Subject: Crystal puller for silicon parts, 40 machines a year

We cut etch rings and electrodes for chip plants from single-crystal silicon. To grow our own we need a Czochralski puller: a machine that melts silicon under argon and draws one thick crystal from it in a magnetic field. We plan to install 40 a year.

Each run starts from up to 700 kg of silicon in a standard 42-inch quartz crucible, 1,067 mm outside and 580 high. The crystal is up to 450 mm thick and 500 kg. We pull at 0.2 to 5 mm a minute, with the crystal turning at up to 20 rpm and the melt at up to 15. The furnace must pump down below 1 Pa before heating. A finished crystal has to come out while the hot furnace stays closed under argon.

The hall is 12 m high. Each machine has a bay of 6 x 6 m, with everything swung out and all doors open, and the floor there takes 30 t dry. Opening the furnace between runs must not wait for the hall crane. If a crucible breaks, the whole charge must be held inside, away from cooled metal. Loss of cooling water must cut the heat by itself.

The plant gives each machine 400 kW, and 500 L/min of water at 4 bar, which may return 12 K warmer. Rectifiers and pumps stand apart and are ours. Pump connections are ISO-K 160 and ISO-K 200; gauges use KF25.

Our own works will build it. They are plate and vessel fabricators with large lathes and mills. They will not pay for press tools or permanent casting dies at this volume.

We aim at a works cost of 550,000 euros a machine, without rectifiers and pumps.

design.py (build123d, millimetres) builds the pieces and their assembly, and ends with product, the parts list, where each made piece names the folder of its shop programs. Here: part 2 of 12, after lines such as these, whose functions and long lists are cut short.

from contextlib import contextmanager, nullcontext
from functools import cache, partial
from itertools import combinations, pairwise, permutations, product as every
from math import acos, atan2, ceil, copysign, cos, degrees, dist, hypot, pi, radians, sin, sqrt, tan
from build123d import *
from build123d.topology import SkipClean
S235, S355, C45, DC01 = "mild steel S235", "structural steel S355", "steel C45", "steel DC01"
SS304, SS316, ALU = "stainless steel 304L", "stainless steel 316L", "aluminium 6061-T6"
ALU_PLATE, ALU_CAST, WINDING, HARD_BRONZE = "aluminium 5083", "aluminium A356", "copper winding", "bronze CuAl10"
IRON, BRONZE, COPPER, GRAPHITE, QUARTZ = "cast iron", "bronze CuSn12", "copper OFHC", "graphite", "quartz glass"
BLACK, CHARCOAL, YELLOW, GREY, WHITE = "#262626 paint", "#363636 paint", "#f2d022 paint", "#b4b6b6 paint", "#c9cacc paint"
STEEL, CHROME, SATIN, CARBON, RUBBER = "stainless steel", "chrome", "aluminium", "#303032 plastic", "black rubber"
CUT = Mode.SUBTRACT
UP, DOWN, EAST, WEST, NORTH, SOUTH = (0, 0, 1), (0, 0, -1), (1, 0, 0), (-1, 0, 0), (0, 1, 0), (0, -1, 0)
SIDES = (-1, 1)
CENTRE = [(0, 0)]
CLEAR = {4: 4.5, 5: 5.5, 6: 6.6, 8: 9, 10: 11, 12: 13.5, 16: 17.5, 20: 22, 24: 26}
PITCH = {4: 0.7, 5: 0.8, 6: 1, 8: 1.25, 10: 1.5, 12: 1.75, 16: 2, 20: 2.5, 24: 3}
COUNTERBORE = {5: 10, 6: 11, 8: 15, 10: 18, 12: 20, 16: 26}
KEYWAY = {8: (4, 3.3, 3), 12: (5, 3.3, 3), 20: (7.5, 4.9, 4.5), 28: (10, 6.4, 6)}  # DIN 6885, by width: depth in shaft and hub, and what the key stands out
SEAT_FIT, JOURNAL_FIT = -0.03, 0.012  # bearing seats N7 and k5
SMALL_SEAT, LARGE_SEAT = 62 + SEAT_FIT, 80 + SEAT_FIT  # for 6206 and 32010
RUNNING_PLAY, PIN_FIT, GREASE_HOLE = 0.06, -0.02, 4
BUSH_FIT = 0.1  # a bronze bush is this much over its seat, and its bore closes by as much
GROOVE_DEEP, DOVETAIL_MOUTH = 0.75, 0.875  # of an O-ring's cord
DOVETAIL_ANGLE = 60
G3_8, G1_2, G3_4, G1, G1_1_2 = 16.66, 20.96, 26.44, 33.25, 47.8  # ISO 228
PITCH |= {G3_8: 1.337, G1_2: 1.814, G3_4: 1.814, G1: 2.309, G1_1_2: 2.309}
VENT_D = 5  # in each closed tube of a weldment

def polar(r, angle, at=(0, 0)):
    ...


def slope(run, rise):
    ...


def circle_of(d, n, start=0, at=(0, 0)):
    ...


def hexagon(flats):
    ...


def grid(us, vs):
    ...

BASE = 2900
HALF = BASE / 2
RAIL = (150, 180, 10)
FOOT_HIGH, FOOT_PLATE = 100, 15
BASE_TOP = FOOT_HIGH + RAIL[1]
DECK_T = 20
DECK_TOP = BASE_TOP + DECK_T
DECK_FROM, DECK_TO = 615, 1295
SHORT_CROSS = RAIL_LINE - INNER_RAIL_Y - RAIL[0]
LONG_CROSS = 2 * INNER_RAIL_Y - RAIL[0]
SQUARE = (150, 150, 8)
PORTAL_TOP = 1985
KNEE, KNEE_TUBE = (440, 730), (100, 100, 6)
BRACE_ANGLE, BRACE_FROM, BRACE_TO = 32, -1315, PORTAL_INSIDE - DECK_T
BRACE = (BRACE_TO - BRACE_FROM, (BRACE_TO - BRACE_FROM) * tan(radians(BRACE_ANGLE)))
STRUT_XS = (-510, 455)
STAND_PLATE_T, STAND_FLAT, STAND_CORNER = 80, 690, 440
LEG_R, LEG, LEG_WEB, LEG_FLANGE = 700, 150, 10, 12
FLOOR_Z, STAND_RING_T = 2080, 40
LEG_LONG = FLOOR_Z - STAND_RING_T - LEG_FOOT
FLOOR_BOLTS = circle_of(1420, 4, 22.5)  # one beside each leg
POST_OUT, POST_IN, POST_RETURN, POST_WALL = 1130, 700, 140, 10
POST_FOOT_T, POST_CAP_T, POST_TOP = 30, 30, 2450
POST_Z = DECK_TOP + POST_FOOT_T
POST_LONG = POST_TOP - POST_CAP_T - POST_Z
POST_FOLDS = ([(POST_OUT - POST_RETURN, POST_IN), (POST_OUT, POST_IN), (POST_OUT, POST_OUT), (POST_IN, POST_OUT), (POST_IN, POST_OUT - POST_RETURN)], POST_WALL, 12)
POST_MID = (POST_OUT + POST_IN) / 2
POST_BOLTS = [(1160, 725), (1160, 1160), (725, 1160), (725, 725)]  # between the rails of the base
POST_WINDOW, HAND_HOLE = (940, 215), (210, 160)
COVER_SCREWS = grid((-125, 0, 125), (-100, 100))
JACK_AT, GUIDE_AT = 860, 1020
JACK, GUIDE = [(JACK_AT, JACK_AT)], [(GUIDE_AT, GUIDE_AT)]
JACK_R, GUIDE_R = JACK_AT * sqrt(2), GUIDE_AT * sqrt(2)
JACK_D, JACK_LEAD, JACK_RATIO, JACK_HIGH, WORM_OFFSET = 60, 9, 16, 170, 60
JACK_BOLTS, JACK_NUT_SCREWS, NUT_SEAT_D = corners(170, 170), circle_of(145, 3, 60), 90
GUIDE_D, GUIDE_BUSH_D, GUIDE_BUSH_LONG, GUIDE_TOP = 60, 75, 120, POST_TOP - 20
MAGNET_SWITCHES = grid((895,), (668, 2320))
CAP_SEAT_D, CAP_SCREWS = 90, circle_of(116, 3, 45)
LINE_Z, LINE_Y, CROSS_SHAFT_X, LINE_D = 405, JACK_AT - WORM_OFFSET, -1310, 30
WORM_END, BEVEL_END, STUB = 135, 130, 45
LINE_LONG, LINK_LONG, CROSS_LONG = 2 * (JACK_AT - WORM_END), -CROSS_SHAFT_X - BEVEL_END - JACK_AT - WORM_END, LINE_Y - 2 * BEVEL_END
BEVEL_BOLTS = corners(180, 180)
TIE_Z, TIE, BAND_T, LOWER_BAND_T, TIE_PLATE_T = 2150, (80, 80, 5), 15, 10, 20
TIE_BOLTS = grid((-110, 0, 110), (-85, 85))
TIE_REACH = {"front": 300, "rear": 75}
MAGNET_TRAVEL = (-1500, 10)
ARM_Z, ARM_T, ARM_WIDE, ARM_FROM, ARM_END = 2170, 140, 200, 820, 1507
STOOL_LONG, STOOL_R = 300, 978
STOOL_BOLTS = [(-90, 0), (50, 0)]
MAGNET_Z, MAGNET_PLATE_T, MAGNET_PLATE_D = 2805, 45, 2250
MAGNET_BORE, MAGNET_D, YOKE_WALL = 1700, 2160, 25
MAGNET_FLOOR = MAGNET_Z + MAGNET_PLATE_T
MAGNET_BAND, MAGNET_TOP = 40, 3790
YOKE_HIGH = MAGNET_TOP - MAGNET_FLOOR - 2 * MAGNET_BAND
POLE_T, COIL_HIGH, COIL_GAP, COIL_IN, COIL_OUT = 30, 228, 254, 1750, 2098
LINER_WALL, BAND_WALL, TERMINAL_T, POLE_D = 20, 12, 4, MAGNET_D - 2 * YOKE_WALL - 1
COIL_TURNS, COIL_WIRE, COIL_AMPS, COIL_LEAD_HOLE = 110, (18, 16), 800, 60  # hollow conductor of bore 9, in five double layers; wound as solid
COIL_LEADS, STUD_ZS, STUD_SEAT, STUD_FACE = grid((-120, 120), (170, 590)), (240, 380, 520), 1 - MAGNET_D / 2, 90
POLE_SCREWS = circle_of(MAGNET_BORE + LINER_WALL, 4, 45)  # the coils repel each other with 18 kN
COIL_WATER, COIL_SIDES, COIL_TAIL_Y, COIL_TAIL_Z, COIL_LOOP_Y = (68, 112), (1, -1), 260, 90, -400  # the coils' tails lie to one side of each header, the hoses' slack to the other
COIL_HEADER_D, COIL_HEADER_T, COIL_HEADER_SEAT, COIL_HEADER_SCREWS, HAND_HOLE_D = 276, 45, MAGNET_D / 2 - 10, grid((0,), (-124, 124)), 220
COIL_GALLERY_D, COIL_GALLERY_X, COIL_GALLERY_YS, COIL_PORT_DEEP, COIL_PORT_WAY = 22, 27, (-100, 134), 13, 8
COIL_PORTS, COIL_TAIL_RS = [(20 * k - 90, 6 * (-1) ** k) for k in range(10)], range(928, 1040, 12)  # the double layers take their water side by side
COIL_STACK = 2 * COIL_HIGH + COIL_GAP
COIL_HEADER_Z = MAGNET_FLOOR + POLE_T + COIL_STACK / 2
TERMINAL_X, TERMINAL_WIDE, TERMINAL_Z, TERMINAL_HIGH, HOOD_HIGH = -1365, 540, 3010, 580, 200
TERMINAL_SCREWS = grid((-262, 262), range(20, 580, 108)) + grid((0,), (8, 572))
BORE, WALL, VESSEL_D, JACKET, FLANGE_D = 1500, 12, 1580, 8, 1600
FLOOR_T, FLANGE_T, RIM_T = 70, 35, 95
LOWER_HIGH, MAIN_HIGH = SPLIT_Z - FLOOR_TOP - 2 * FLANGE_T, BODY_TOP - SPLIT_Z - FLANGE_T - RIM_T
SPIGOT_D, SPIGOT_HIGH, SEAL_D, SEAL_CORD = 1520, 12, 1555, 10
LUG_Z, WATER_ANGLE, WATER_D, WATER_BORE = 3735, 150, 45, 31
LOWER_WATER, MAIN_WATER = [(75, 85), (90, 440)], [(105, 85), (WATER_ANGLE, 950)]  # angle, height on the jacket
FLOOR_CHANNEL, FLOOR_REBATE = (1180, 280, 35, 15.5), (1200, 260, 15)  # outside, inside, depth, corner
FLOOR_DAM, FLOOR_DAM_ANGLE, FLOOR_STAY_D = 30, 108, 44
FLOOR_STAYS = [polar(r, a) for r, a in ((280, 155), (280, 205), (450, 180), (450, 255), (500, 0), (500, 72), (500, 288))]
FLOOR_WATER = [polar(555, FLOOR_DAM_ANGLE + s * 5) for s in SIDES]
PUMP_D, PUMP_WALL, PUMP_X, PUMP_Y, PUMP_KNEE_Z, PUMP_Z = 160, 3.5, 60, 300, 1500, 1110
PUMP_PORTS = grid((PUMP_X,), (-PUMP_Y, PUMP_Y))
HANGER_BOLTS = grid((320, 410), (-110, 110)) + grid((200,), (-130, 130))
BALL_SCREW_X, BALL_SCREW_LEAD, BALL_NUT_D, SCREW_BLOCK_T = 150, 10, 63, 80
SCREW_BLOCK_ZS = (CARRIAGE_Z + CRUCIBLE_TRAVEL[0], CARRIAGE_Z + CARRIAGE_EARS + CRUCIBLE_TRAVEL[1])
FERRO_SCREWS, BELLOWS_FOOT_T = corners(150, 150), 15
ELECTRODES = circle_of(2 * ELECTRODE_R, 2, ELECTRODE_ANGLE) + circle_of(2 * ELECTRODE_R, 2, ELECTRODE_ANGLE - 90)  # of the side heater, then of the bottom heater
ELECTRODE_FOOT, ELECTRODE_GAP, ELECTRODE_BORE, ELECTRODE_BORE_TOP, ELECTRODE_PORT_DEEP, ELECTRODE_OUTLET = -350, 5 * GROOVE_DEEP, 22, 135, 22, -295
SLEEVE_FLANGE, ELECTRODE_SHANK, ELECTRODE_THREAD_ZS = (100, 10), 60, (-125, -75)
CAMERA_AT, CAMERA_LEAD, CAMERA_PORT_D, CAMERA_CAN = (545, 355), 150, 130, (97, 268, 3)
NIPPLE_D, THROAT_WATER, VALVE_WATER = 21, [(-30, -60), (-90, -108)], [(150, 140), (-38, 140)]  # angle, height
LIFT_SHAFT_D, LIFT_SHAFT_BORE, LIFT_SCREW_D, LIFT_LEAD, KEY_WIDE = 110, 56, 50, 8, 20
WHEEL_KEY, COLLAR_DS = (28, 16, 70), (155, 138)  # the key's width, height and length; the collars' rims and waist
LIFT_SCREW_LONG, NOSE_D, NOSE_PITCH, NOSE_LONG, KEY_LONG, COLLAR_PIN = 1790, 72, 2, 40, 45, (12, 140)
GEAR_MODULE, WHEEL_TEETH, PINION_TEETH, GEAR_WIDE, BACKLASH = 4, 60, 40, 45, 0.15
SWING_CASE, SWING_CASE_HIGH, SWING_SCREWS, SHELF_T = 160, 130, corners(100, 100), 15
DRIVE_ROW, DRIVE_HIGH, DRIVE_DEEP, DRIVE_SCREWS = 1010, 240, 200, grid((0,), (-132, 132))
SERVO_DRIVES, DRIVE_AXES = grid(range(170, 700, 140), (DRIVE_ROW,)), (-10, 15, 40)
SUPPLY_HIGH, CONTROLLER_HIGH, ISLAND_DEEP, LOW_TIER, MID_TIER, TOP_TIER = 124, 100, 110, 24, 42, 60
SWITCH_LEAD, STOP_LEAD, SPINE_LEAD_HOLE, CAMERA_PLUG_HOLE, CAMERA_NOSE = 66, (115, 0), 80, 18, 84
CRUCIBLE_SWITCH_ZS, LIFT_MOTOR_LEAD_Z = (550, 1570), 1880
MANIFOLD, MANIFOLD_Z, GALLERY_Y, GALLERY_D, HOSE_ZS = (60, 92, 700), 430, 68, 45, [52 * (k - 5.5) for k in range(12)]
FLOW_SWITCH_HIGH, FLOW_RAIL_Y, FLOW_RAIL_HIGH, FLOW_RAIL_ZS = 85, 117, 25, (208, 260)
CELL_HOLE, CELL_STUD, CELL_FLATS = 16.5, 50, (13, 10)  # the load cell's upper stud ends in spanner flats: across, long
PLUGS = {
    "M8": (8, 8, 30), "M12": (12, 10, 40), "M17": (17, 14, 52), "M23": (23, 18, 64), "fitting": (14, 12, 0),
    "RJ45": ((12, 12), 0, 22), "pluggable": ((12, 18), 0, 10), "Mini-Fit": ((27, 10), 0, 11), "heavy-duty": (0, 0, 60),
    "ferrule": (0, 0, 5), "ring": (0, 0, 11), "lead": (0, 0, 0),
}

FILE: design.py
SOCKETS = {  # of each bought unit: the plug, the socket's foot, and the way it looks
    "Magnet motor": [("M23 6", (162, 0, 360), DOWN)],
    "Hoist motor": [("M23 6", (300, -15, 208), NORTH)],
    "Crucible lift motor": [("M23 8", (40, 0, LIFT_MOTOR_LEAD_Z - SCREW_BLOCK_ZS[1] - SCREW_BLOCK_T), EAST)],
    "Turn motor": [("M23 8", (-50, 0, -280), WEST)],
    "Swing motor": [("M23 8", (235, 0, SWING_CASE_HIGH / 2 + 30), UP)],
    "Winch motor": [("M23 8", (-140, 300, 78), EAST)],
    "Lifter motor": [("M17 8", (0, 30, -170), NORTH)],
    "Slip ring": [("M17 8", (0, -32, 80), SOUTH), ("M12 4", (0, -32, 45), SOUTH)],
    "Limit switch": [("M12 4", (10, 12, 32), WEST)],
    "Lifter switch": [("M12 4", (-95, 10, 0), WEST)],
    "Stop box": [("M12 4", (35, 0, 40), EAST)],
    "Vacuum gauge": [("M12 4", (32, 0, -240), DOWN)],
    "Pyrometer": [("M12 4", (0, 0, 80), UP)],
    "Camera": [("M12 8", (0, -CAMERA_NOSE, CAMERA_LEAD - 20), SOUTH)],
    "Load cell": [("M8 4", (0, 0, CELL_STUD), UP)],
    "Weighing amplifier": [("M12 4", (-15, 110, 120), EAST), ("M8 4", (-15, 110, 80), EAST)],
    "Junction box": [("M12 8", (0, 0, -24), NORTH)] + [("M12 4", (x, 0, z), NORTH) for x, z in circle_of(48, 5, -90)[1:]],
    "Valve island": [("M12 4", (x, y, ISLAND_DEEP), UP) for y, x in grid((-28, -62), (0, 30))],
    "Flow controller": [("M12 4", (0, -20, 110), SOUTH)],
    "Water manifold": [("M12 4", (MANIFOLD[0] + FLOW_SWITCH_HIGH, GALLERY_Y, z), EAST) for z in HOSE_ZS]
    + [("M12 4", (MANIFOLD[0] + FLOW_RAIL_HIGH, FLOW_RAIL_Y, z), EAST) for z in (*HOSE_ZS, *FLOW_RAIL_ZS)],
    "Valve actuator": [("fitting", (-70, y, z), WEST) for y, z in ((-15, 60), (15, 60), (-45, 160), (45, 160))],
    "Controller": [("RJ45", (x, y, 80), UP) for x, y in ((-180, -16), (-150, -16), (-180, 16))] + [("pluggable 3.81 4", (x, 16, 80), UP) for x in range(-155, -90, 20)],
    "Servo drive": [("pluggable 7.62 8", (x, DRIVE_HIGH / 2, 166), NORTH) for x in DRIVE_AXES] + [("RJ45", (x, 0, DRIVE_DEEP), UP) for x in (-22, 22)],
    "Cabinet socket": [("Mini-Fit 2x6", (0, 22, 0), NORTH)],
}


# --- Features. Sketches across X are in (y, z), across Y in (x, z), across Z in (x, y).
PIECES, MAKERS = {}, {}


def listed(name, entry):
    def register(function):
        MAKERS[name], PIECES[name] = cache(function), entry
        return MAKERS[name]
    return register


def made(name, material, finish, **more):
    return listed(name, {"folder": name.lower().replace(" ", "_"), "material": material, "finish": finish, **more})


def bought(name, what, kg, finish, material="steel C45", **more):
    return listed(name, {"bought": what, "grams": round(kg * 1000), "finish": finish, "material": material, **more})


def point(axis, spot, a):
    return {"X": (a, *spot), "Y": (spot[0], a, spot[1]), "Z": (*spot, a)}[axis]


def across(axis, a):
    return {"X": Plane.YZ.offset(a), "Y": Plane.XZ.offset(-a), "Z": Plane.XY.offset(a)}[axis]


def thread(male, d, pitch, a, b):
    return {"male": male, "d": d, "pitch": pitch, "from": a, "to": b}


def tapped(spots, d, a, b, axis="Z"):
    return [thread(False, d, PITCH[d], point(axis, s, a), point(axis, s, b)) for s in spots]


def push(sketch, a, b, axis, mode):
    extrude(sketch, amount=abs(b - a), dir=point(axis, (0, 0), 1 if b > a else -1), mode=mode)


def boss(d, a, b, spots=CENTRE, axis="Z", bore=0, mode=Mode.ADD):
    with BuildSketch(across(axis, a)) as s:
        with Locations(*spots):
            Circle(d / 2)
            if bore:
                Circle(bore / 2, mode=CUT)
    push(s.sketch, a, b, axis, mode)


def drill(d, a, b, spots=CENTRE, axis="Z", core=0):
    boss(d, a, b, spots, axis, core, CUT)


def pad(u, v, a, b, spots=CENTRE, axis="Z", r=0, mode=Mode.ADD):
    with BuildSketch(across(axis, a)) as s:
        with Locations(*spots):
            RectangleRounded(u, v, r) if r else Rectangle(u, v)
    push(s.sketch, a, b, axis, mode)


def pocket(u, v, a, b, spots=CENTRE, axis="Z", r=0):
    pad(u, v, a, b, spots, axis, r, CUT)


def slot(d, play, a, b, spots):
    """Holes drawn out by play each way along X."""
    with BuildSketch(across("Z", a)) as s:
        with Locations(*spots):
            SlotCenterToCenter(2 * play, d)
    push(s.sketch, a, b, "Z", CUT)


def sunk(d, mouth, seat, end, spots, axis="Z"):
    """Holes for cap screws whose heads bear at seat."""
    drill(CLEAR[d], mouth, end, spots, axis)
    drill(COUNTERBORE[d], mouth, seat, spots, axis)


def hub_keyway(bore, wide, a, b):
    block(0, bore / 2 + KEYWAY[wide][1], -wide / 2, wide / 2, a, b, mode=CUT)


def shaft_keyway(d, end, to, wide=KEY_WIDE):
    """Milled in from the shaft's end."""
    start = end + copysign(wide, end - to)
    with BuildSketch(across("X", d / 2 - KEYWAY[wide][0])) as s:
        with Locations((0, (start + to) / 2)):
            SlotOverall(abs(to - start), wide, rotation=90)
    extrude(s.sketch, amount=wide, mode=CUT)


def keyed_shaft(d, wide, a, b, key_from):
    boss(d - 0.02, a, b)
    block(0, d / 2 + KEYWAY[wide][2], 0.01 - wide / 2, wide / 2 - 0.01, key_from, b - 4)


def lead_in(part, size, *rims, axis="Z"):
    """Chamfers the rims (diameter, place along the axis) of a turned piece."""
    on_rim = lambda e: any(abs(2 * e.radius - d) < 0.2 and dist(tuple(e.arc_center), point(axis, (0, 0), a)) < 0.01 for d, a in rims)
    chamfer(part.edges().filter_by(GeomType.CIRCLE).filter_by(on_rim), size)


def block(x0, x1, y0, y1, z0, z1, r=0, mode=Mode.ADD):
    pad(abs(x1 - x0), abs(y1 - y0), z0, z1, [((x0 + x1) / 2, (y0 + y1) / 2)], "Z", r, mode)


def outline(points, plane=Plane.XY):
    """A closed outline; a third number rounds that corner."""
    with BuildSketch(plane) as s:
        Polygon(*[p[:2] for p in points], align=None)
        for p in points:
            if len(p) > 2:
                fillet(s.vertices().sort_by_distance((*p[:2], 0))[0], p[2])
    return s.sketch


def prism(points, a, b, axis="Z", mode=Mode.ADD):
    push(outline(points, across(axis, a)), a, b, axis, mode)


def wrap(circles, a, b, grow=0, mode=Mode.ADD):
    """The outline of a band laid anticlockwise round circles (x, y, radius)."""
    rings = [((x, y), r + grow) for x, y, r in circles]
    outward = [slope(q[0] - c[0], q[1] - c[1]) - degrees(acos((r - s) / dist(c, q))) for (c, r), (q, s) in zip(rings, rings[1:] + rings[:1])]
    with BuildSketch(across("Z", a)) as sketch:
        with BuildLine():
            for k, (c, r) in enumerate(rings):
                (q, s), start, end = rings[(k + 1) % len(rings)], outward[k - 1], outward[k]
                ThreePointArc(polar(r, start, c), polar(r, start + (end - start) % 360 / 2, c), polar(r, end, c))
                Line(polar(r, end, c), polar(s, end, q))
        make_face()
    push(sketch.sketch, a, b, "Z", mode)


def round_tube(d, wall, length, bevels=(0, 0), mitres=(0, 0)):
    boss(d, -d, length + d, axis="X", bore=d - 2 * wall)
    saw_ends(length, bevels, mitres)


def saw_ends(length, bevels, mitres):
    for x, bevel, mitre, keep in zip((0, length), bevels, mitres, (Keep.TOP, Keep.BOTTOM)):
        split(bisect_by=Plane((x, 0, 0), z_dir=(1, -tan(radians(mitre)), -tan(radians(bevel)))), keep=keep)


def lathe(profile, axis="Z", arc=360, mode=Mode.ADD):
    """Revolves a closed profile of (radius, height)."""
    plane, about = {"X": (Plane.YX, Axis.X), "Y": (Plane.XY, Axis.Y), "Z": (Plane.XZ, Axis.Z)}[axis]
    revolve(outline(profile, plane), about, arc, mode=mode)


def stepped(start, *steps, bore=0, axis="Z", mode=Mode.ADD):
    """A turned body from start through steps of (diameter, up to)."""
    profile, z = [(bore / 2, start)], start
    for d, to in steps:
        profile, z = profile + [(d / 2, z), (d / 2, to)], to
    lathe(profile + [(bore / 2, z)], axis, mode=mode)


def box_tube(w, h, wall, length, bevels=(0, 0), mitres=(0, 0)):
    """Hollow section along X from 0, w along Y and h along Z, sawn at both ends and vented underneath."""
    over = 4 * max(w, h) if any(bevels + mitres) else 0
    with BuildSketch(across("X", -over)) as s:
        RectangleRounded(w, h, 1.5 * wall)
        RectangleRounded(w - 2 * wall, h - 2 * wall, 0.5 * wall, mode=CUT)
    push(s.sketch, -over, length + over, "X", Mode.ADD)
    if over:
        saw_ends(length, bevels, mitres)
    drill(VENT_D, -h / 2, 0, [(round(length / 2), 0)])


def raking_tube(section, run, rise, *cuts):
    """A brace whose ends are sawn "level" or "plumb"."""
    angle = slope(run, rise)
    level = angle - 90 if angle > 0 else angle + 90
    box_tube(*section, hypot(run, rise), tuple(angle if cut == "plumb" else level for cut in cuts))


def folded(path, t, r, a, b, axis="Z"):
    """Sheet on the left of a path of square bends; r is the inner radius."""
    ways = [(Vector(q) - Vector(p)).normalized() for p, q in zip(path, path[1:])]
    lefts = [Vector(-w.Y, w.X) * t for w in ways]
    shifts = [lefts[0], *(m + n for m, n in zip(lefts, lefts[1:])), lefts[-1]]
    other = [(p[0] + s.X, p[1] + s.Y) for p, s in zip(path, shifts)]
    radii = [r + t * (m.cross(n).Z > 0) for m, n in zip(ways, ways[1:])]
    near, far = [(*p, q) for p, q in zip(path[1:], radii)], [(*p, 2 * r + t - q) for p, q in zip(other[1:], radii)]
    prism([path[0], *near, path[-1], other[-1], *far[::-1], other[0]], a, b, axis)


def pipe(d, wall, path, bend):
    """Tube (or rod, with no wall) bent through the points of its centre line."""
    with BuildLine() as line:
        FilletPolyline(*path, radius=bend)
    with BuildSketch(Plane(path[0], z_dir=Vector(path[1]) - Vector(path[0]))) as s:
        Circle(d / 2)
        if wall:
            Circle(d / 2 - wall, mode=CUT)
    sweep(s.sketch, line.wire())


def spur(module, teeth, a, b):
    """Involute teeth of 20 degrees, the first on +X."""
    pitch_r = module * teeth / 2
    base, root, tip = pitch_r * cos(radians(20)), pitch_r - 1.25 * module, pitch_r + module
    involute = lambda r: (roll := sqrt(max(r * r / base**2 - 1, 0))) - atan2(roll, 1)
    half = lambda r: degrees((pi * module / 2 - BACKLASH) / (2 * pitch_r) + involute(pitch_r) - involute(r))
    radii = [max(base, root) + (tip - max(base, root)) * k / 4 for k in range(5)]
    with BuildSketch(across("Z", a)) as s:
        with BuildLine():
            for k in range(teeth):
                mid = 360 * k / teeth
                for side in SIDES:
                    Spline(*[polar(r, mid + side * half(r)) for r in radii])
                    if root < base:
                        Line(polar(root, mid + side * half(base)), polar(base, mid + side * half(base)))
                ThreePointArc(polar(tip, mid - half(tip)), polar(tip, mid), polar(tip, mid + half(tip)))
                ThreePointArc(polar(root, mid + half(root)), polar(root, mid + 180 / teeth), polar(root, mid + 360 / teeth - half(root)))
        make_face()
    push(s.sketch, a, b, "Z", Mode.ADD)


def seal_groove(d, cord, face, into=-1, spots=CENTRE, axis="Z"):
    """For an O-ring of mean diameter d, squeezed by a quarter and stretched a little on its bore."""
    drill(d + 1.8 * cord, face, face + into * GROOVE_DEEP * cord, spots, axis, d - 0.8 * cord)


def dovetail_groove(d, cord, into):
    """In the face at z = 0; its mouth is narrower than the cord, and keeps the ring when the joint is open. The ring fills four fifths of it."""
    r, floor, mouth = d / 2, into * GROOVE_DEEP * cord, DOVETAIL_MOUTH * cord / 2
    root = mouth + abs(floor) / tan(radians(DOVETAIL_ANGLE))
    lathe([(r - mouth, 0), (r - root, floor), (r + root, floor), (r + mouth, 0)], mode=CUT)


def sockets(name):
    """A bought unit's sockets: a threaded collar for a round plug, a push-in fitting for a hose, a recess for a flat plug."""
    for plug, at, out in SOCKETS[name]:
        (size, long, _), k = PLUGS[plug.split()[0]], [abs(v) for v in out].index(1)
        axis, spot, foot, mouth = "XYZ"[k], [at[:k] + at[k + 1:]], at[k], at[k] + out[k] * long
        if long:
            boss(size, foot - 3 * out[k], mouth, spot, axis)
            drill(size - 2, foot + 2 * out[k], mouth, spot, axis, size - 4)
        else:
            pocket(*((16, 60) if "7.62" in plug else size), foot, foot - 2 * out[k], spot, axis)


# --- Standard parts
HEXAGON = {8: (13, 5.3), 10: (16, 6.4), 12: (18, 7.5), 16: (24, 10), 20: (30, 12.5), 24: (36, 15)}
CAP_HEAD = {4: (7, 3), 5: (8.5, 4), 6: (10, 5), 8: (13, 6), 10: (16, 8), 12: (18, 10), 16: (24, 14), 20: (30, 17)}
FLANGE_NUT = (16, 34.5, 3)  # ISO 4161: thread and height, the flange and its thickness
BEARINGS = {6206: (30, 62, 16), 6016: (80, 125, 22)}


def make_cap_screw(d, length):
    head, key = CAP_HEAD[d]
    with BuildPart() as p:
        stepped(-length, (d, 0), (head, d))
        with BuildSketch(Plane.XY.offset(d)):
            RegularPolygon(key / 2, 6, major_radius=False)
        extrude(amount=-0.55 * d, mode=CUT)
    return p.part


def make_bolt(d, length):
    flats, high = HEXAGON[d]
    with BuildPart() as p:
        with BuildSketch():
            RegularPolygon(flats / 2, 6, major_radius=False)
        extrude(amount=high)
        boss(d, -length, 0)
    return p.part


@bought("Flange nut", "serrated flange nut ISO 4161 M16, A2", 0.048, STEEL, SS304, threads=tapped(CENTRE, FLANGE_NUT[0], 0, FLANGE_NUT[0]))
def make_flange_nut():
    with BuildPart() as p:
        d, flange, t = FLANGE_NUT
        boss(flange, 0, t)
        prism(hexagon(HEXAGON[d][0]), t, d)
        drill(d, 0, d)
    return p.part


def make_o_ring(d, cord):
    with BuildPart() as p:
        Torus(d / 2, cord / 2)
    return p.part


@bought("Dowel pin", f"hardened dowel pin ISO 8734, {COLLAR_PIN[0]} x {COLLAR_PIN[1]}", 0.124, STEEL)
def make_dowel_pin():
    with BuildPart() as p:
        boss(COLLAR_PIN[0], 0, COLLAR_PIN[1])
    return p.part


@bought("Parallel key", f"parallel key DIN 6885 A {KEY_WIDE} x 12 x {KEY_LONG}", 0.077, STEEL)
def make_parallel_key():
    with BuildPart() as p:
        with BuildSketch(Plane.YZ):
            SlotOverall(KEY_LONG, KEY_WIDE, rotation=90)
        extrude(amount=12)
    return p.part


@bought("Wheel key", "parallel key DIN 6885 B {} x {} x {}".format(*WHEEL_KEY), 0.25, STEEL)
def make_wheel_key():
    with BuildPart() as p:
        pad(*WHEEL_KEY[::2], 0, WHEEL_KEY[1], axis="X")
    return p.part


@bought("Grease nipple", "grease nipple DIN 71412 A M8", 0.004, STEEL, threads=[thread(True, 8, PITCH[8], (0, 0, 0), (0, 0, -5.5))])
def make_grease_nipple():
    with BuildPart() as p:
        lathe([(1, -5.5), (4, -5.5), (4, 3), (2.4, 5), (2.4, 6), (3.25, 7.5), (2, 9.5), (1, 9.5)])
        prism(circle_of(10.4, 6), 0, 3)
    return p.part


def make_bearing_ring(number, inner):
    bore, outside, wide = BEARINGS[number]
    race = bore + 0.32 * (outside - bore)
    with BuildPart() as p:
        boss(race, 0, wide, bore=bore) if inner else boss(outside, 0, wide, bore=race + 0.06)
    return p.part


def standard(name, what, function, *sizes, **more):
    if name not in PIECES:
        listed(name, {"bought": what, **more})(lambda: function(*sizes))
    return name


# --- Base


@made("Foot sole", S235, BLACK)
def make_foot_sole():
    with BuildPart() as p:
        pad(290, 180, 0, FOOT_PLATE, r=8)
        drill(CLEAR[24], 0, FOOT_PLATE, grid((-120, 120), (0,)))
    return p.part


@made("Foot stub", S235, BLACK)
def make_foot_stub():
    with BuildPart() as p:
        box_tube(*RAIL, FOOT_HIGH - FOOT_PLATE - DECK_T)
    return p.part


@made("Side rail", S235, BLACK)
def make_side_rail():
    with BuildPart() as p:
        box_tube(*RAIL, BASE - 20)
    return p.part


@made("Rail cap", S235, BLACK)
def make_rail_cap():
    with BuildPart() as p:
        pad(*RAIL[:2], 0, 10, axis="X", r=15)
    return p.part


@made("Long rail", S235, BLACK)
def make_long_rail():
    with BuildPart() as p:
        box_tube(*RAIL, BASE - 2 * RAIL[0])
    return p.part


@made("Short cross member", S235, BLACK)
def make_short_cross_member():
    with BuildPart() as p:
        box_tube(*RAIL, SHORT_CROSS)
    return p.part


@made("Long cross member", S235, BLACK)
def make_long_cross_member():
    with BuildPart() as p:
        box_tube(*RAIL, LONG_CROSS)
    return p.part


@made("Deck plate", S235, BLACK)
def make_deck_plate():
    """Serves at all four corners, either way up: it laps the rails, and clears the brace's sole or the portal's post."""
    to_x, step_x, lap_y = HALF - 15, 1055, DECK_TO + 45
    with BuildPart() as p:
        prism([(DECK_FROM, DECK_FROM), (to_x, DECK_FROM), (to_x, DECK_TO), (step_x, DECK_TO), (step_x, lap_y), (DECK_FROM, lap_y)], -DECK_T / 2, DECK_T / 2)
        drill(16, -DECK_T, DECK_T, POST_BOLTS)
        drill(12, -DECK_T, DECK_T, [(u - CROSS_SHAFT_X, v + LINE_Y) for u, v in BEVEL_BOLTS])
    return p.part


# --- Rear portal and braces


@made("Portal post", S235, BLACK)
def make_portal_post():
    with BuildPart() as p:
        box_tube(*SQUARE, PORTAL_TOP - BASE_TOP - 10)
    return p.part


@made("Portal knee", S235, BLACK)
def make_portal_knee():
    with BuildPart() as p:
        raking_tube(KNEE_TUBE, *KNEE, "plumb", "level")
    return p.part


@made("Portal gusset", S235, BLACK)
def make_portal_gusset():
    with BuildPart() as p:
        pad(560, 260, 0, 15, axis="X", r=5)
    return p.part


@made("Raking brace", S235, BLACK)
def make_raking_brace():
    with BuildPart() as p:
        raking_tube(SQUARE, *BRACE, "level", "plumb")
    return p.part


def strut_top(x):
    """Where a strut's axis meets the cap under the brace."""
    return DECK_TOP + (x - BRACE_FROM) * tan(radians(BRACE_ANGLE)) - (SQUARE[1] / 2 + DECK_T) / cos(radians(BRACE_ANGLE))


@made("Short strut", S235, BLACK)
def make_short_strut():
    with BuildPart() as p:
        box_tube(*SQUARE, strut_top(STRUT_XS[0]) - DECK_TOP, (0, -BRACE_ANGLE))
    return p.part


@made("Long strut", S235, BLACK)
def make_long_strut():
    with BuildPart() as p:
        box_tube(*SQUARE, strut_top(STRUT_XS[1]) - DECK_TOP, (0, -BRACE_ANGLE))
    return p.part


@made("Weld pad", S235, BLACK)
def make_weld_pad():
    with BuildPart() as p:
        pad(200, 150, 0, DECK_T, r=5)
    return p.part


# --- Furnace stand


@made("Stand plate", S235, BLACK)
def make_stand_plate():
    a, b = STAND_FLAT, STAND_CORNER
    with BuildPart() as p:
        prism([(a, -b), (a, b), (b, a), (-b, a), (-a, b), (-a, -b), (-b, -a), (b, -a)], 0, STAND_PLATE_T)
        prism([(520, -300), (520, 300), (340, 480), (-340, 480), (-520, 300), (-520, -300), (-340, -480), (340, -480)], 0, STAND_PLATE_T, mode=CUT)
    return p.part


@made("Stand leg", S235, BLACK)
def make_stand_leg():
    with BuildPart() as p:
        pad(LEG, LEG, 0, LEG_LONG)
        pocket(LEG / 2, LEG - 2 * LEG_FLANGE, 0, LEG_LONG, [(s * (LEG / 4 + LEG_WEB / 2), 0) for s in SIDES])
    return p.part


@made("Stand ring", S235, BLACK)
def make_stand_ring():
    with BuildPart() as p:
        boss(1590, 0, STAND_RING_T, bore=1220)
        drill(CLEAR[20], 0, STAND_RING_T, FLOOR_BOLTS)
    return p.part


# --- Magnet lift. A post's pieces are drawn about the furnace axis, for the corner at +x, +y.


def post_shell(windows):
    folded(*POST_FOLDS, 0, POST_LONG)
    for axis in windows:
        pocket(*HAND_HOLE, POST_OUT - POST_WALL, POST_OUT, [POST_WINDOW], axis, 20)
        drill(6, POST_OUT - POST_WALL, POST_OUT, [(POST_WINDOW[0] + u, POST_WINDOW[1] + v) for u, v in COVER_SCREWS], axis)
    for axis in "XY":
        drill(16, POST_OUT - POST_WALL, POST_OUT, [(POST_MID + u, TIE_Z - POST_Z + v) for u, v in TIE_BOLTS], axis)  # room for the tie screws' tips


@made("Post shell", S235, BLACK)
def make_post_shell():
    with BuildPart() as p:
        post_shell("X")
        drill(6, POST_OUT - POST_WALL, POST_OUT, [(y, z - POST_Z) for y, z in MAGNET_SWITCHES], "X")
    return p.part


@made("Driven post shell", S235, BLACK)
def make_driven_post_shell():
    with BuildPart() as p:
        post_shell("XY")
        for axis in "XY":
            drill(62, POST_OUT - POST_WALL, POST_OUT, [(LINE_Y, LINE_Z - POST_Z)], axis)  # for the link shaft, on either hand
    return p.part


@made("Post foot", S235, BLACK)
def make_post_foot():
    with BuildPart() as p:
        prism([(1190, 635, 10), (1190, 1190, 10), (635, 1190, 10), (635, 780), (780, 635)], 0, POST_FOOT_T)
        drill(CLEAR[16], 0, POST_FOOT_T, POST_BOLTS)
        drill(12, 0, POST_FOOT_T, [(JACK_AT + u, JACK_AT + v) for u, v in JACK_BOLTS])
    return p.part


@made("Post cap", S235, BLACK)
def make_post_cap():
    a, b = POST_IN, POST_OUT
    with BuildPart() as p:
        prism([(b, a, 22), (b, b, 22), (a, b, 22), (a, POST_MID), (POST_MID, a)], 0, POST_CAP_T)
        drill(CAP_SEAT_D, 0, POST_CAP_T, JACK + GUIDE)
        drill(10, 0, POST_CAP_T, [(x + u, y + v) for x, y in JACK + GUIDE for u, v in CAP_SCREWS])
    return p.part


@made("Post upper band", S235, BLACK)
def make_post_upper_band():
    with BuildPart() as p:
        pad(380, 270, 0, BAND_T, [(0, 25)], "X", 4)
        drill(12, 0, BAND_T, TIE_BOLTS, "X")
    return p.part


@made("Post lower band", S235, BLACK)
def make_post_lower_band():
    with BuildPart() as p:
        pad(380, 135, 0, LOWER_BAND_T, axis="X", r=4)
        pocket(36, 16, 0, LOWER_BAND_T, [(115, 0)], "X", 7)
    return p.part


@made("Post cover", DC01, BLACK)
def make_post_cover():
    with BuildPart() as p:
        pad(275, 225, 0, 3, axis="X", r=20)
        drill(CLEAR[6], 0, 3, COVER_SCREWS, "X")
    return p.part


@made("Guide socket", S235, BLACK)
def make_guide_socket():
    high = ARM_Z + MAGNET_TRAVEL[0] - POST_Z
    with BuildPart() as p:
        boss(90, 0, high, bore=GUIDE_D)
        lead_in(p, 2, (GUIDE_D, high))
        drill(VENT_D, 0, 45, [(0, 25)], "X")
    return p.part

@made("Guide bar", C45, CHROME)
def make_guide_bar():
    high = GUIDE_TOP - POST_Z
    with BuildPart() as p:
        boss(GUIDE_D - RUNNING_PLAY, 0, high)
        lead_in(p, 2, (GUIDE_D, 0), (GUIDE_D, high))
        drill(12, high - 28, high)  # for an eye bolt
    return p.part


@made("Guide cap", SS304, CHROME)
def make_guide_cap():
    reach = ARM_Z + ARM_T + MAGNET_TRAVEL[1] - POST_TOP
    with BuildPart() as p:
        stepped(reach, (CAP_SEAT_D - 0.1, 0), (144, 14), (40, 45))
        drill(GUIDE_D, reach, GUIDE_TOP - POST_TOP)
        lead_in(p, 1.5, (CAP_SEAT_D, reach), (GUIDE_D, reach), (144, 14), (40, 45))
        drill(CLEAR[10], 0, 14, CAP_SCREWS)
    return p.part


@made("Screw cap", SS304, CHROME)
def make_screw_cap():
    with BuildPart() as p:
        stepped(-55, (CAP_SEAT_D - 0.1, 0), (144, 14), (80, 26), bore=54)
        drill(SMALL_SEAT, -55, -39)
        lead_in(p, 1, (CAP_SEAT_D, -55), (62, -55), (144, 14), (80, 26))
        drill(CLEAR[10], 0, 14, CAP_SCREWS)
    return p.part


JACK_SET = "worm gear lead screw jack 50 kN, 16:1, Tr60x9, travelling nut"


@bought("Jack case", JACK_SET, 24, CHARCOAL, IRON)
def make_jack_case():
    with BuildPart() as p:
        pad(200, 200, 0, 20, r=12)
        stepped(20, (170, 140), (110, JACK_HIGH))
        boss(70, STUB - WORM_END, WORM_END - STUB, [(-WORM_OFFSET, LINE_Z - POST_Z)], "X")
        drill(24, 20, JACK_HIGH, JACK_BOLTS)
        drill(CLEAR[12], 0, 20, JACK_BOLTS)
        drill(JACK_D + 0.1, 20, JACK_HIGH)
        drill(90, 55, 95)
        drill(LINE_D + 0.1, -WORM_END, WORM_END, [(-WORM_OFFSET, LINE_Z - POST_Z)], "X")
    return p.part


@bought("Jack screw", JACK_SET, 42, STEEL)
def make_jack_screw():
    top = POST_TOP - POST_Z
    with BuildPart() as p:
        stepped(20, (JACK_D, 55.1), (89, 94.9), (JACK_D, top - 62), (38, top - 55), (30 + JOURNAL_FIT, top - 37))
    return p.part


@bought("Jack worm", JACK_SET, 1.6, STEEL)
def make_jack_worm():
    with BuildPart() as p:
        boss(LINE_D, -WORM_END, WORM_END, axis="X")
    return p.part


@bought("Jack nut", JACK_SET, 6, "bronze", BRONZE)
def make_jack_nut():
    with BuildPart() as p:
        stepped(-25, (170, 0), (NUT_SEAT_D - 0.1, 100), bore=JACK_D + 0.2)
        sunk(10, -25, -15, 0, JACK_NUT_SCREWS)
    return p.part


@bought("Screw gaiter", "folding bellows 110 for Tr60 screws", 1.5, RUBBER, "rubber CR")
def make_screw_gaiter():
    with BuildPart() as p:
        boss(110, 0, ARM_Z - 25 - POST_Z - JACK_HIGH, bore=100)
    return p.part


ARM_OUTLINE = [(ARM_FROM, -ARM_WIDE / 2, 15), (ARM_END - 125, -ARM_WIDE / 2), (ARM_END, -45, 20), (ARM_END, 45, 20), (ARM_END - 125, ARM_WIDE / 2), (ARM_FROM, ARM_WIDE / 2, 15)]


@made("Magnet arm", SS304, SATIN)
def make_magnet_arm():
    with BuildPart() as p:
        prism(ARM_OUTLINE, 0, ARM_T)
        drill(NUT_SEAT_D, 0, ARM_T, [(JACK_R, 0)])
        drill(GUIDE_D + 4, 0, ARM_T, [(GUIDE_R, 0)])
        drill(GUIDE_BUSH_D, ARM_T - GUIDE_BUSH_LONG, ARM_T, [(GUIDE_R, 0)])
        drill(8, GUIDE_R, ARM_END, [(0, ARM_T - GUIDE_BUSH_LONG / 2)], "X")
        drill(10, 0, 26, [(JACK_R + u, v) for u, v in JACK_NUT_SCREWS])
        sunk(16, 0, ARM_T - 22, ARM_T, [(STOOL_R + u, v) for u, v in STOOL_BOLTS])
    return p.part


def grease_ways(outside, bore, z):
    """A ring groove outside and one inside a bush, and two holes between them."""
    drill(outside + 1, z - 4, z + 4, core=outside - 2)
    drill(bore + 2, z - 4, z + 4)
    drill(GREASE_HOLE, -outside, outside, [(0, z)], "X")


@made("Guide bush", BRONZE, "bronze")
def make_guide_bush():
    with BuildPart() as p:
        boss(GUIDE_BUSH_D + BUSH_FIT, 0, GUIDE_BUSH_LONG, bore=GUIDE_D + BUSH_FIT)
        lead_in(p, 1, (GUIDE_BUSH_D, 0), (GUIDE_D, 0), (GUIDE_D, GUIDE_BUSH_LONG))
        grease_ways(GUIDE_BUSH_D, GUIDE_D, GUIDE_BUSH_LONG / 2)
    return p.part


@made("Magnet stool", ALU_PLATE, SATIN)
def make_magnet_stool():
    high = MAGNET_Z - ARM_Z - ARM_T
    with BuildPart() as p:
        pad(STOOL_LONG, ARM_WIDE, 0, high, r=10)
        for s in SIDES:
            pocket(56, high - 40, s * (ARM_WIDE / 2 - 25), s * ARM_WIDE / 2, grid((-105, -35, 35, 105), (high / 2,)), "Y", 12)
        pocket(48, high - 40, STOOL_LONG / 2 - 10, STOOL_LONG / 2, grid((-60, 0, 60), (high / 2,)), "X", 12)
        drill(16, 0, 45, STOOL_BOLTS)
        drill(16, high - 45, high, STOOL_BOLTS)
    return p.part


def bevel_case():
    z = LINE_Z - DECK_TOP
    pad(210, 210, -z, 20 - z, r=10)
    pad(150, 150, 20 - z, 75, r=10)
    drill(CLEAR[12], -z, 20 - z, BEVEL_BOLTS)


CORNER_SET = "bevel gearbox 1:1, 150 Nm"


@bought("Corner gearbox", CORNER_SET, 18, "#6a6c6e paint", IRON)
def make_corner_gearbox():
    with BuildPart() as p:
        bevel_case()
        for axis in "XY":
            boss(110, 75, BEVEL_END - STUB, axis=axis)
            drill(LINE_D + 0.1, 0, BEVEL_END, axis=axis)
    return p.part


@bought("Corner gearbox shaft", CORNER_SET, 0.6, STEEL)
def make_corner_gearbox_shaft():
    with BuildPart() as p:
        boss(LINE_D, LINE_D / 2 + 0.5, BEVEL_END, axis="X")
    return p.part


MOTOR_BOLTS = circle_of(265, 4, 45)


LIFT_MOTOR = "bevel gear motor 380 V 5.5 kW with brake, 1440 rpm, 2:1, with a shaft end on each side"


@bought("Magnet motor", LIFT_MOTOR, 100, CHARCOAL, IRON)
def make_magnet_motor():
    with BuildPart() as p:
        bevel_case()
        boss(110, STUB - BEVEL_END, BEVEL_END - STUB, axis="Y")
        drill(LINE_D + 0.1, -BEVEL_END, BEVEL_END, axis="Y")
        stepped(75, (140, 200), (300, 219), (296, 221), (300, 236), (190, 280), (205, 510))
        boss(18, 236, 248, MOTOR_BOLTS, bore=10)
        for axis in "XY":
            pad(7, 220, -120, 120, grid(range(-54, 55, 18), (400,)), axis)
        prism([(122, -70), (122, 70), (70, 122), (-70, 122), (-122, 70), (-122, -70), (-70, -122), (70, -122)], 510, 645)
        lathe([(0, 645), (120, 645), (105, 705, 10), (0, 705)])
        pad(120, 130, 100, 175, [(0, 425)], "X", 10)
        sockets("Magnet motor")
    return p.part


@bought("Magnet motor shaft", LIFT_MOTOR, 2, STEEL)
def make_magnet_motor_shaft():
    with BuildPart() as p:
        boss(LINE_D, -BEVEL_END, BEVEL_END, axis="Y")
    return p.part


@made("Gearbox plate", S235, BLACK)
def make_gearbox_plate():
    with BuildPart() as p:
        block(-HALF - CROSS_SHAFT_X + 15, 110, -130, 130, 0, DECK_T, r=5)
        drill(12, 0, DECK_T, BEVEL_BOLTS)
    return p.part


CONNECTING_SHAFT = "connecting shaft 30 for screw jacks, {} between journals, with a slit clamp coupling at each end".format


def drive_shaft(length):
    for x in (0, length):
        heads = grid([x + u for u in (-30, -12, 12, 30)], (21,))
        boss(58, x - 40, x + 40, axis="X", bore=LINE_D)
        block(x - 40, x + 40, -1, 1, 0, 29, mode=CUT)
        drill(11, 9, 29, heads, "Y")
        boss(9, 9, 14, heads, "Y", 4)
    boss(LINE_D, 1, length - 1, axis="X")


@bought("Line shaft", CONNECTING_SHAFT(LINE_LONG), 10, CHROME)
def make_line_shaft():
    with BuildPart() as p:
        drive_shaft(LINE_LONG)
    return p.part


@bought("Link shaft", CONNECTING_SHAFT(LINK_LONG), 3, CHROME)
def make_link_shaft():
    with BuildPart() as p:
        drive_shaft(LINK_LONG)
    return p.part


@bought("Cross shaft", CONNECTING_SHAFT(CROSS_LONG), 5, CHROME)
def make_cross_shaft():
    with BuildPart() as p:
        drive_shaft(CROSS_LONG)
    return p.part


@made("Tie plate", S235, BLACK)
def make_tie_plate():
    with BuildPart() as p:
        pad(270, 220, 0, TIE_PLATE_T, axis="X", r=5)
        drill(CLEAR[12], 0, TIE_PLATE_T, TIE_BOLTS, "X")
    return p.part


@made("Side tie", S235, BLACK)
def make_side_tie():
    with BuildPart() as p:
        box_tube(*TIE, 2 * POST_MID + 270)
    return p.part


@made("Tie cap", S235, BLACK)
def make_tie_cap():
    with BuildPart() as p:
        pad(*TIE[:2], 0, 5, axis="X", r=7.5)
    return p.part


@made("Tie rib", S235, BLACK)
def make_tie_rib():
    with BuildPart() as p:
        prism([(0, 0), (72, 0), (72, 8), (8, 68), (0, 68)], -5, 5, "Y")
    return p.part


@made("Long tie arm", S235, BLACK)
def make_long_tie_arm():
    with BuildPart() as p:
        box_tube(*TIE, TIE_REACH["front"])
    return p.part


@made("Tie gusset", S235, BLACK)
def make_tie_gusset():
    with BuildPart() as p:
        prism([(0, 0), (TIE_REACH["front"], 0), (TIE_REACH["front"], 130), (20, 560), (0, 560)], -4, 4)
        drill(85, -4, 4, [(205, 125), (95, 285)])
    return p.part


# --- Magnet


def stool_bolts():
    return [polar(hypot(STOOL_R + u, v), a + slope(STOOL_R + u, v)) for a in range(45, 360, 90) for u, v in STOOL_BOLTS]


@made("Magnet plate", SS304, STEEL)
def make_magnet_plate():
    with BuildPart() as p:
        boss(MAGNET_PLATE_D, 0, MAGNET_PLATE_T, bore=MAGNET_BORE)
        sunk(16, MAGNET_PLATE_T, 25, 0, stool_bolts())
        drill(24, 0, MAGNET_PLATE_T, circle_of((MAGNET_PLATE_D + MAGNET_D) / 2, 4, 65))  # for lifting rods
    return p.part


@made("Magnet yoke", S235, CHARCOAL)
def make_magnet_yoke():
    with BuildPart() as p:
        boss(MAGNET_D, 0, YOKE_HIGH, bore=MAGNET_D - 2 * YOKE_WALL)
        drill(COIL_LEAD_HOLE, -MAGNET_D / 2, -MAGNET_BORE / 2, COIL_LEADS, "X")
        drill(62, -MAGNET_D / 2, STUD_SEAT, grid((0,), STUD_ZS), "X")
        drill(16, -MAGNET_D / 2, -MAGNET_BORE / 2, grid((0,), STUD_ZS), "X")
        z = COIL_HEADER_Z - MAGNET_FLOOR - MAGNET_BAND
        for angle in COIL_WATER:  # hand holes in the cusp's plane, where the yoke carries least flux
            radial_hole(COIL_HEADER_D + 4, angle, z, COIL_HEADER_SEAT, MAGNET_D / 2 + 1)
            with BuildSketch(Plane((*polar(COIL_HEADER_SEAT, angle), z), (*polar(1, angle + 90), 0), (*polar(1, angle), 0))):
                Circle(HAND_HOLE_D / 2)
                with Locations(*COIL_HEADER_SCREWS):
                    Circle(6)
            extrude(amount=-YOKE_WALL, mode=CUT)
    return p.part


@made("Magnet band", SS304, STEEL)
def make_magnet_band():
    with BuildPart() as p:
        boss(MAGNET_D, 0, MAGNET_BAND, bore=MAGNET_D - 2 * BAND_WALL)
    return p.part


@made("Pole ring", S235, BLACK)
def make_pole_ring():
    with BuildPart() as p:
        boss(POLE_D, 0, POLE_T, bore=MAGNET_BORE)
        drill(CLEAR[10], 0, POLE_T, POLE_SCREWS)
        drill(16, 0, POLE_T, circle_of(1900, 3))  # for eye bolts
    return p.part


@made("Magnet liner", SS304, STEEL)
def make_magnet_liner():
    with BuildPart() as p:
        boss(MAGNET_BORE + 2 * LINER_WALL, 0, COIL_STACK, bore=MAGNET_BORE)
        drill(10, COIL_STACK - 36, COIL_STACK, POLE_SCREWS)
    return p.part


@made("Magnet coil", WINDING, "copper")
def make_magnet_coil():
    with BuildPart() as p:
        boss(COIL_OUT, 0, COIL_HIGH, bore=COIL_IN)
    return p.part


@made("Coil spacer", ALU_CAST, SATIN)
def make_coil_spacer():
    with BuildPart() as p:
        stepped(0, (COIL_OUT - 60, 20), (COIL_IN + 60, COIL_GAP - 20), (COIL_OUT - 60, COIL_GAP), bore=COIL_IN + 10)
        for angle, side in zip(COIL_WATER, COIL_SIDES):
            prism([polar(side * COIL_TAIL_Y + v, angle + 90, polar(r, angle)) for r, v in ((875, -25), (COIL_OUT, -25), (COIL_OUT, 25), (875, 25))], 0, COIL_GAP, mode=CUT)
    return p.part


@made("Coil header", SS304, STEEL)
def make_coil_header():
    """Shares 50 L/min among the ten double layers of both coils, by insulating hoses: 64 kW warm it by 18 K.
    It is the cover of a hand hole. The hoses, 1000 long, are joined to the coils' tails through the hole, and to the header in front of it.."""
    (end, mouth), r = COIL_GALLERY_YS, COIL_GALLERY_D / 2
    gallery = [(COIL_GALLERY_X + out, y) for out, y in ((0, end - 0.6 * r), (r, end), (r, mouth - 22), (G3_4 / 2, mouth - 22), (G3_4 / 2, mouth), (0, mouth))]
    with BuildPart() as p:
        boss(COIL_HEADER_D, 0, COIL_HEADER_T, axis="X")
        block(0, COIL_HEADER_T, mouth, COIL_HEADER_D, -mouth, mouth, mode=CUT)
        revolve(outline(gallery, Plane.XY), Axis((COIL_GALLERY_X, 0, 0), NORTH), mode=CUT)
        drill(12, 0, COIL_PORT_DEEP, COIL_PORTS, "X")
        drill(COIL_PORT_WAY, 0, COIL_GALLERY_X, COIL_PORTS, "X")
        drill(CLEAR[12], 0, COIL_HEADER_T, COIL_HEADER_SCREWS, "X")
    return p.part


TERMINAL_HALF, HOOD_HALF = TERMINAL_WIDE / 2, TERMINAL_WIDE / 2 - 2 * TERMINAL_T
TERMINAL_FOLDS = ([(-TERMINAL_HALF, TERMINAL_HIGH - TERMINAL_T), (-TERMINAL_HALF, 0), (TERMINAL_HALF, 0)], TERMINAL_T, TERMINAL_T)
ROOF_FOLDS = ([(TERMINAL_HALF, TERMINAL_T), (TERMINAL_HALF, TERMINAL_HIGH), (-TERMINAL_HALF, TERMINAL_HIGH)], TERMINAL_T, TERMINAL_T)
HOOD_FOLDS = ([(HOOD_HALF, 0), (HOOD_HALF, HOOD_HIGH), (-HOOD_HALF, HOOD_HIGH), (-HOOD_HALF, 0)], TERMINAL_T, TERMINAL_T)


def terminal_wrap(folds, half=TERMINAL_HALF):
    """Folded sheet whose back edge follows the yoke."""
    folded(*folds, TERMINAL_X, -sqrt((MAGNET_D / 2) ** 2 - (half - 2 * TERMINAL_T - 1) ** 2), "X")
    drill(MAGNET_D, -10, TERMINAL_HIGH + 10)


@made("Terminal box", S235, CHARCOAL)
def make_terminal_box():
    with BuildPart() as p:
        terminal_wrap(TERMINAL_FOLDS)
    return p.part


@made("Terminal roof", S235, CHARCOAL)
def make_terminal_roof():
    with BuildPart() as p:
        terminal_wrap(ROOF_FOLDS)
        pocket(130, 320, TERMINAL_HIGH - TERMINAL_T, TERMINAL_HIGH, [(TERMINAL_X + 120, 0)], r=60)
    return p.part


@made("Terminal hood", S235, CHARCOAL)
def make_terminal_hood():
    with BuildPart() as p:
        terminal_wrap(HOOD_FOLDS, HOOD_HALF)
    return p.part


@bought("Stud terminal", "stud terminal 1000 A M20 on a post insulator M16, with nut", 1.1, "#8a3b22 plastic", "BMC", threads=[thread(True, 16, PITCH[16], (0, 0, 0), (0, 0, -20))])
def make_stud_terminal():
    with BuildPart() as p:
        stepped(-20, (16, 0), (60, 12), (46, 24), (60, 36), (46, 48), (60, 60), (54, STUD_FACE), (20, 125))
        prism(circle_of(34, 6), STUD_FACE + 16, STUD_FACE + 32)
    return p.part


@made("Terminal frame", S235, CHARCOAL)
def make_terminal_frame():
    with BuildPart() as p:
        pad(TERMINAL_WIDE + 16, TERMINAL_HIGH + 16, -20, 0, [(0, TERMINAL_HIGH / 2)], "X", 10)
        pocket(TERMINAL_WIDE - 50, TERMINAL_HIGH - 50, -20, 0, [(0, TERMINAL_HIGH / 2)], "X", 10)
        drill(6, -20, 0, TERMINAL_SCREWS, "X")
    return p.part


@made("Terminal lid", S235, BLACK)
def make_terminal_lid():
    with BuildPart() as p:
        pad(TERMINAL_WIDE + 16, TERMINAL_HIGH + 16, -4, 0, [(0, TERMINAL_HIGH / 2)], "X", 10)
        drill(CLEAR[6], -4, 0, TERMINAL_SCREWS, "X")
    return p.part


# --- Vessel


def spigot_and_groove(z):
    """The spigot's cone and the chamfer of its recess catch what comes down 8 off the axis."""
    r, top = SPIGOT_D / 2 - 0.3, z + SPIGOT_HIGH
    lathe([(BORE / 2, z), (r, z), (r, top - 6), (r - 5, top), (BORE / 2, top)])
    seal_groove(SEAL_D, SEAL_CORD, z)


def spigot_recess():
    r = SPIGOT_D / 2
    lathe([(0, 0), (r + 3, 0), (r, 3), (r, SPIGOT_HIGH + 1), (0, SPIGOT_HIGH + 1)], mode=CUT)


def broken_ring(outside, inside, high, corner, dam, mode=CUT, z=0):
    """A ring on the level z without what lies in the outline dam."""
    with BuildSketch() as s:
        Circle(outside / 2)
        Circle(inside / 2, mode=CUT)
        Polygon(*dam, align=None, mode=CUT)
        fillet([v for edge in s.edges().filter_by(GeomType.LINE) for v in edge.vertices()], corner)
    push(Pos(0, 0, z) * s.sketch, 0, high, "Z", mode)


FLOOR_DAM_OUTLINE = [polar(s * FLOOR_DAM / 2, FLOOR_DAM_ANGLE - 90, polar(r, FLOOR_DAM_ANGLE)) for s, r in ((-1, 0), (1, 0), (1, BORE / 2), (-1, BORE / 2))]
FLOOR_BOSSES = [(200, PUMP_PORTS), (140, ELECTRODES), (FLOOR_STAY_D, HANGER_BOLTS + FLOOR_STAYS)]  # they stand in the water, and stay the channel ring


@made("Bottom plate", SS316, STEEL)
def make_bottom_plate():
    """A double floor: the water sweeps it from the shaft's seal to the stand, round pump ports and electrodes."""
    with BuildPart() as p:
        boss(FLANGE_D, 0, FLOOR_T, bore=130)
        broken_ring(*FLOOR_CHANNEL, FLOOR_DAM_OUTLINE)
        drill(FLOOR_REBATE[0], 0, FLOOR_REBATE[2], core=FLOOR_REBATE[1])
        for d, spots in FLOOR_BOSSES:
            boss(d, 0, FLOOR_CHANNEL[2], spots)
        spigot_and_groove(FLOOR_T)
        drill(PUMP_D - 2 * PUMP_WALL, 0, FLOOR_T, PUMP_PORTS)
        drill(80, 0, FLOOR_T, ELECTRODES)
        drill(SLEEVE_FLANGE[0], FLOOR_T + ELECTRODE_GAP - SLEEVE_FLANGE[1], FLOOR_T, ELECTRODES)
        drill(20, 0, 40, FLOOR_BOLTS)
        drill(16, 0, 40, HANGER_BOLTS)
        drill(10, 0, 26, FERRO_SCREWS)
    return p.part


@made("Channel ring", SS316, STEEL)
def make_channel_ring():
    """Closes the water channel of the bottom plate; welded at both rims and round each boss."""
    with BuildPart() as p:
        boss(FLOOR_REBATE[0], 0, FLOOR_REBATE[2], bore=FLOOR_REBATE[1])
        drill(G3_4, 0, FLOOR_REBATE[2], FLOOR_WATER)
        for d, spots in FLOOR_BOSSES:
            drill(d + 1, 0, FLOOR_REBATE[2], spots)
    return p.part


@made("Body foot flange", SS316, STEEL)
def make_body_foot_flange():
    with BuildPart() as p:
        boss(FLANGE_D, 0, FLANGE_T, bore=BORE)
        spigot_recess()
    return p.part


@made("Lower body flange", SS316, STEEL)
def make_lower_body_flange():
    with BuildPart() as p:
        boss(FLANGE_D, 0, FLANGE_T, bore=BORE)
        spigot_and_groove(FLANGE_T)
        for s in SIDES:
            drill(16, s * (FLANGE_D / 2 - 32), s * FLANGE_D / 2, [(0, 14)], "X")  # for swivel eye bolts
    return p.part


@made("Main body flange", SS316, SATIN)
def make_main_body_flange():
    with BuildPart() as p:
        boss(VESSEL_D + 10, 0, RIM_T, bore=BORE)
        spigot_and_groove(RIM_T)
    return p.part


def radial_hole(d, angle, z, r0, r1):
    with BuildSketch(Plane((*polar(r0, angle), z), z_dir=(*polar(1, angle), 0))) as s:
        Circle(d / 2)
    extrude(s.sketch, amount=r1 - r0, mode=CUT)


def nipple_holes(d, ports):
    for angle, z in ports:
        radial_hole(NIPPLE_D, angle, z, d / 2 - 15, d / 2 + 1)


def jacket(high, ports):
    boss(VESSEL_D, 0, high, bore=VESSEL_D - 2 * JACKET)
    for angle, z in ports:
        radial_hole(WATER_D, angle, z, BORE / 2, FLANGE_D / 2)


@made("Lower body shell", SS316, STEEL)
def make_lower_body_shell():
    with BuildPart() as p:
        boss(BORE + 2 * WALL, 0, LOWER_HIGH, bore=BORE)
    return p.part


@made("Lower body jacket", SS304, SATIN)
def make_lower_body_jacket():
    with BuildPart() as p:
        jacket(LOWER_HIGH, LOWER_WATER)
    return p.part


@made("Main body shell", SS316, STEEL)
def make_main_body_shell():
    with BuildPart() as p:
        boss(BORE + 2 * WALL, 0, MAIN_HIGH, bore=BORE)
    return p.part


@made("Main body jacket", SS304, SATIN)
def make_main_body_jacket():
    with BuildPart() as p:
        jacket(MAIN_HIGH, MAIN_WATER)
    return p.part
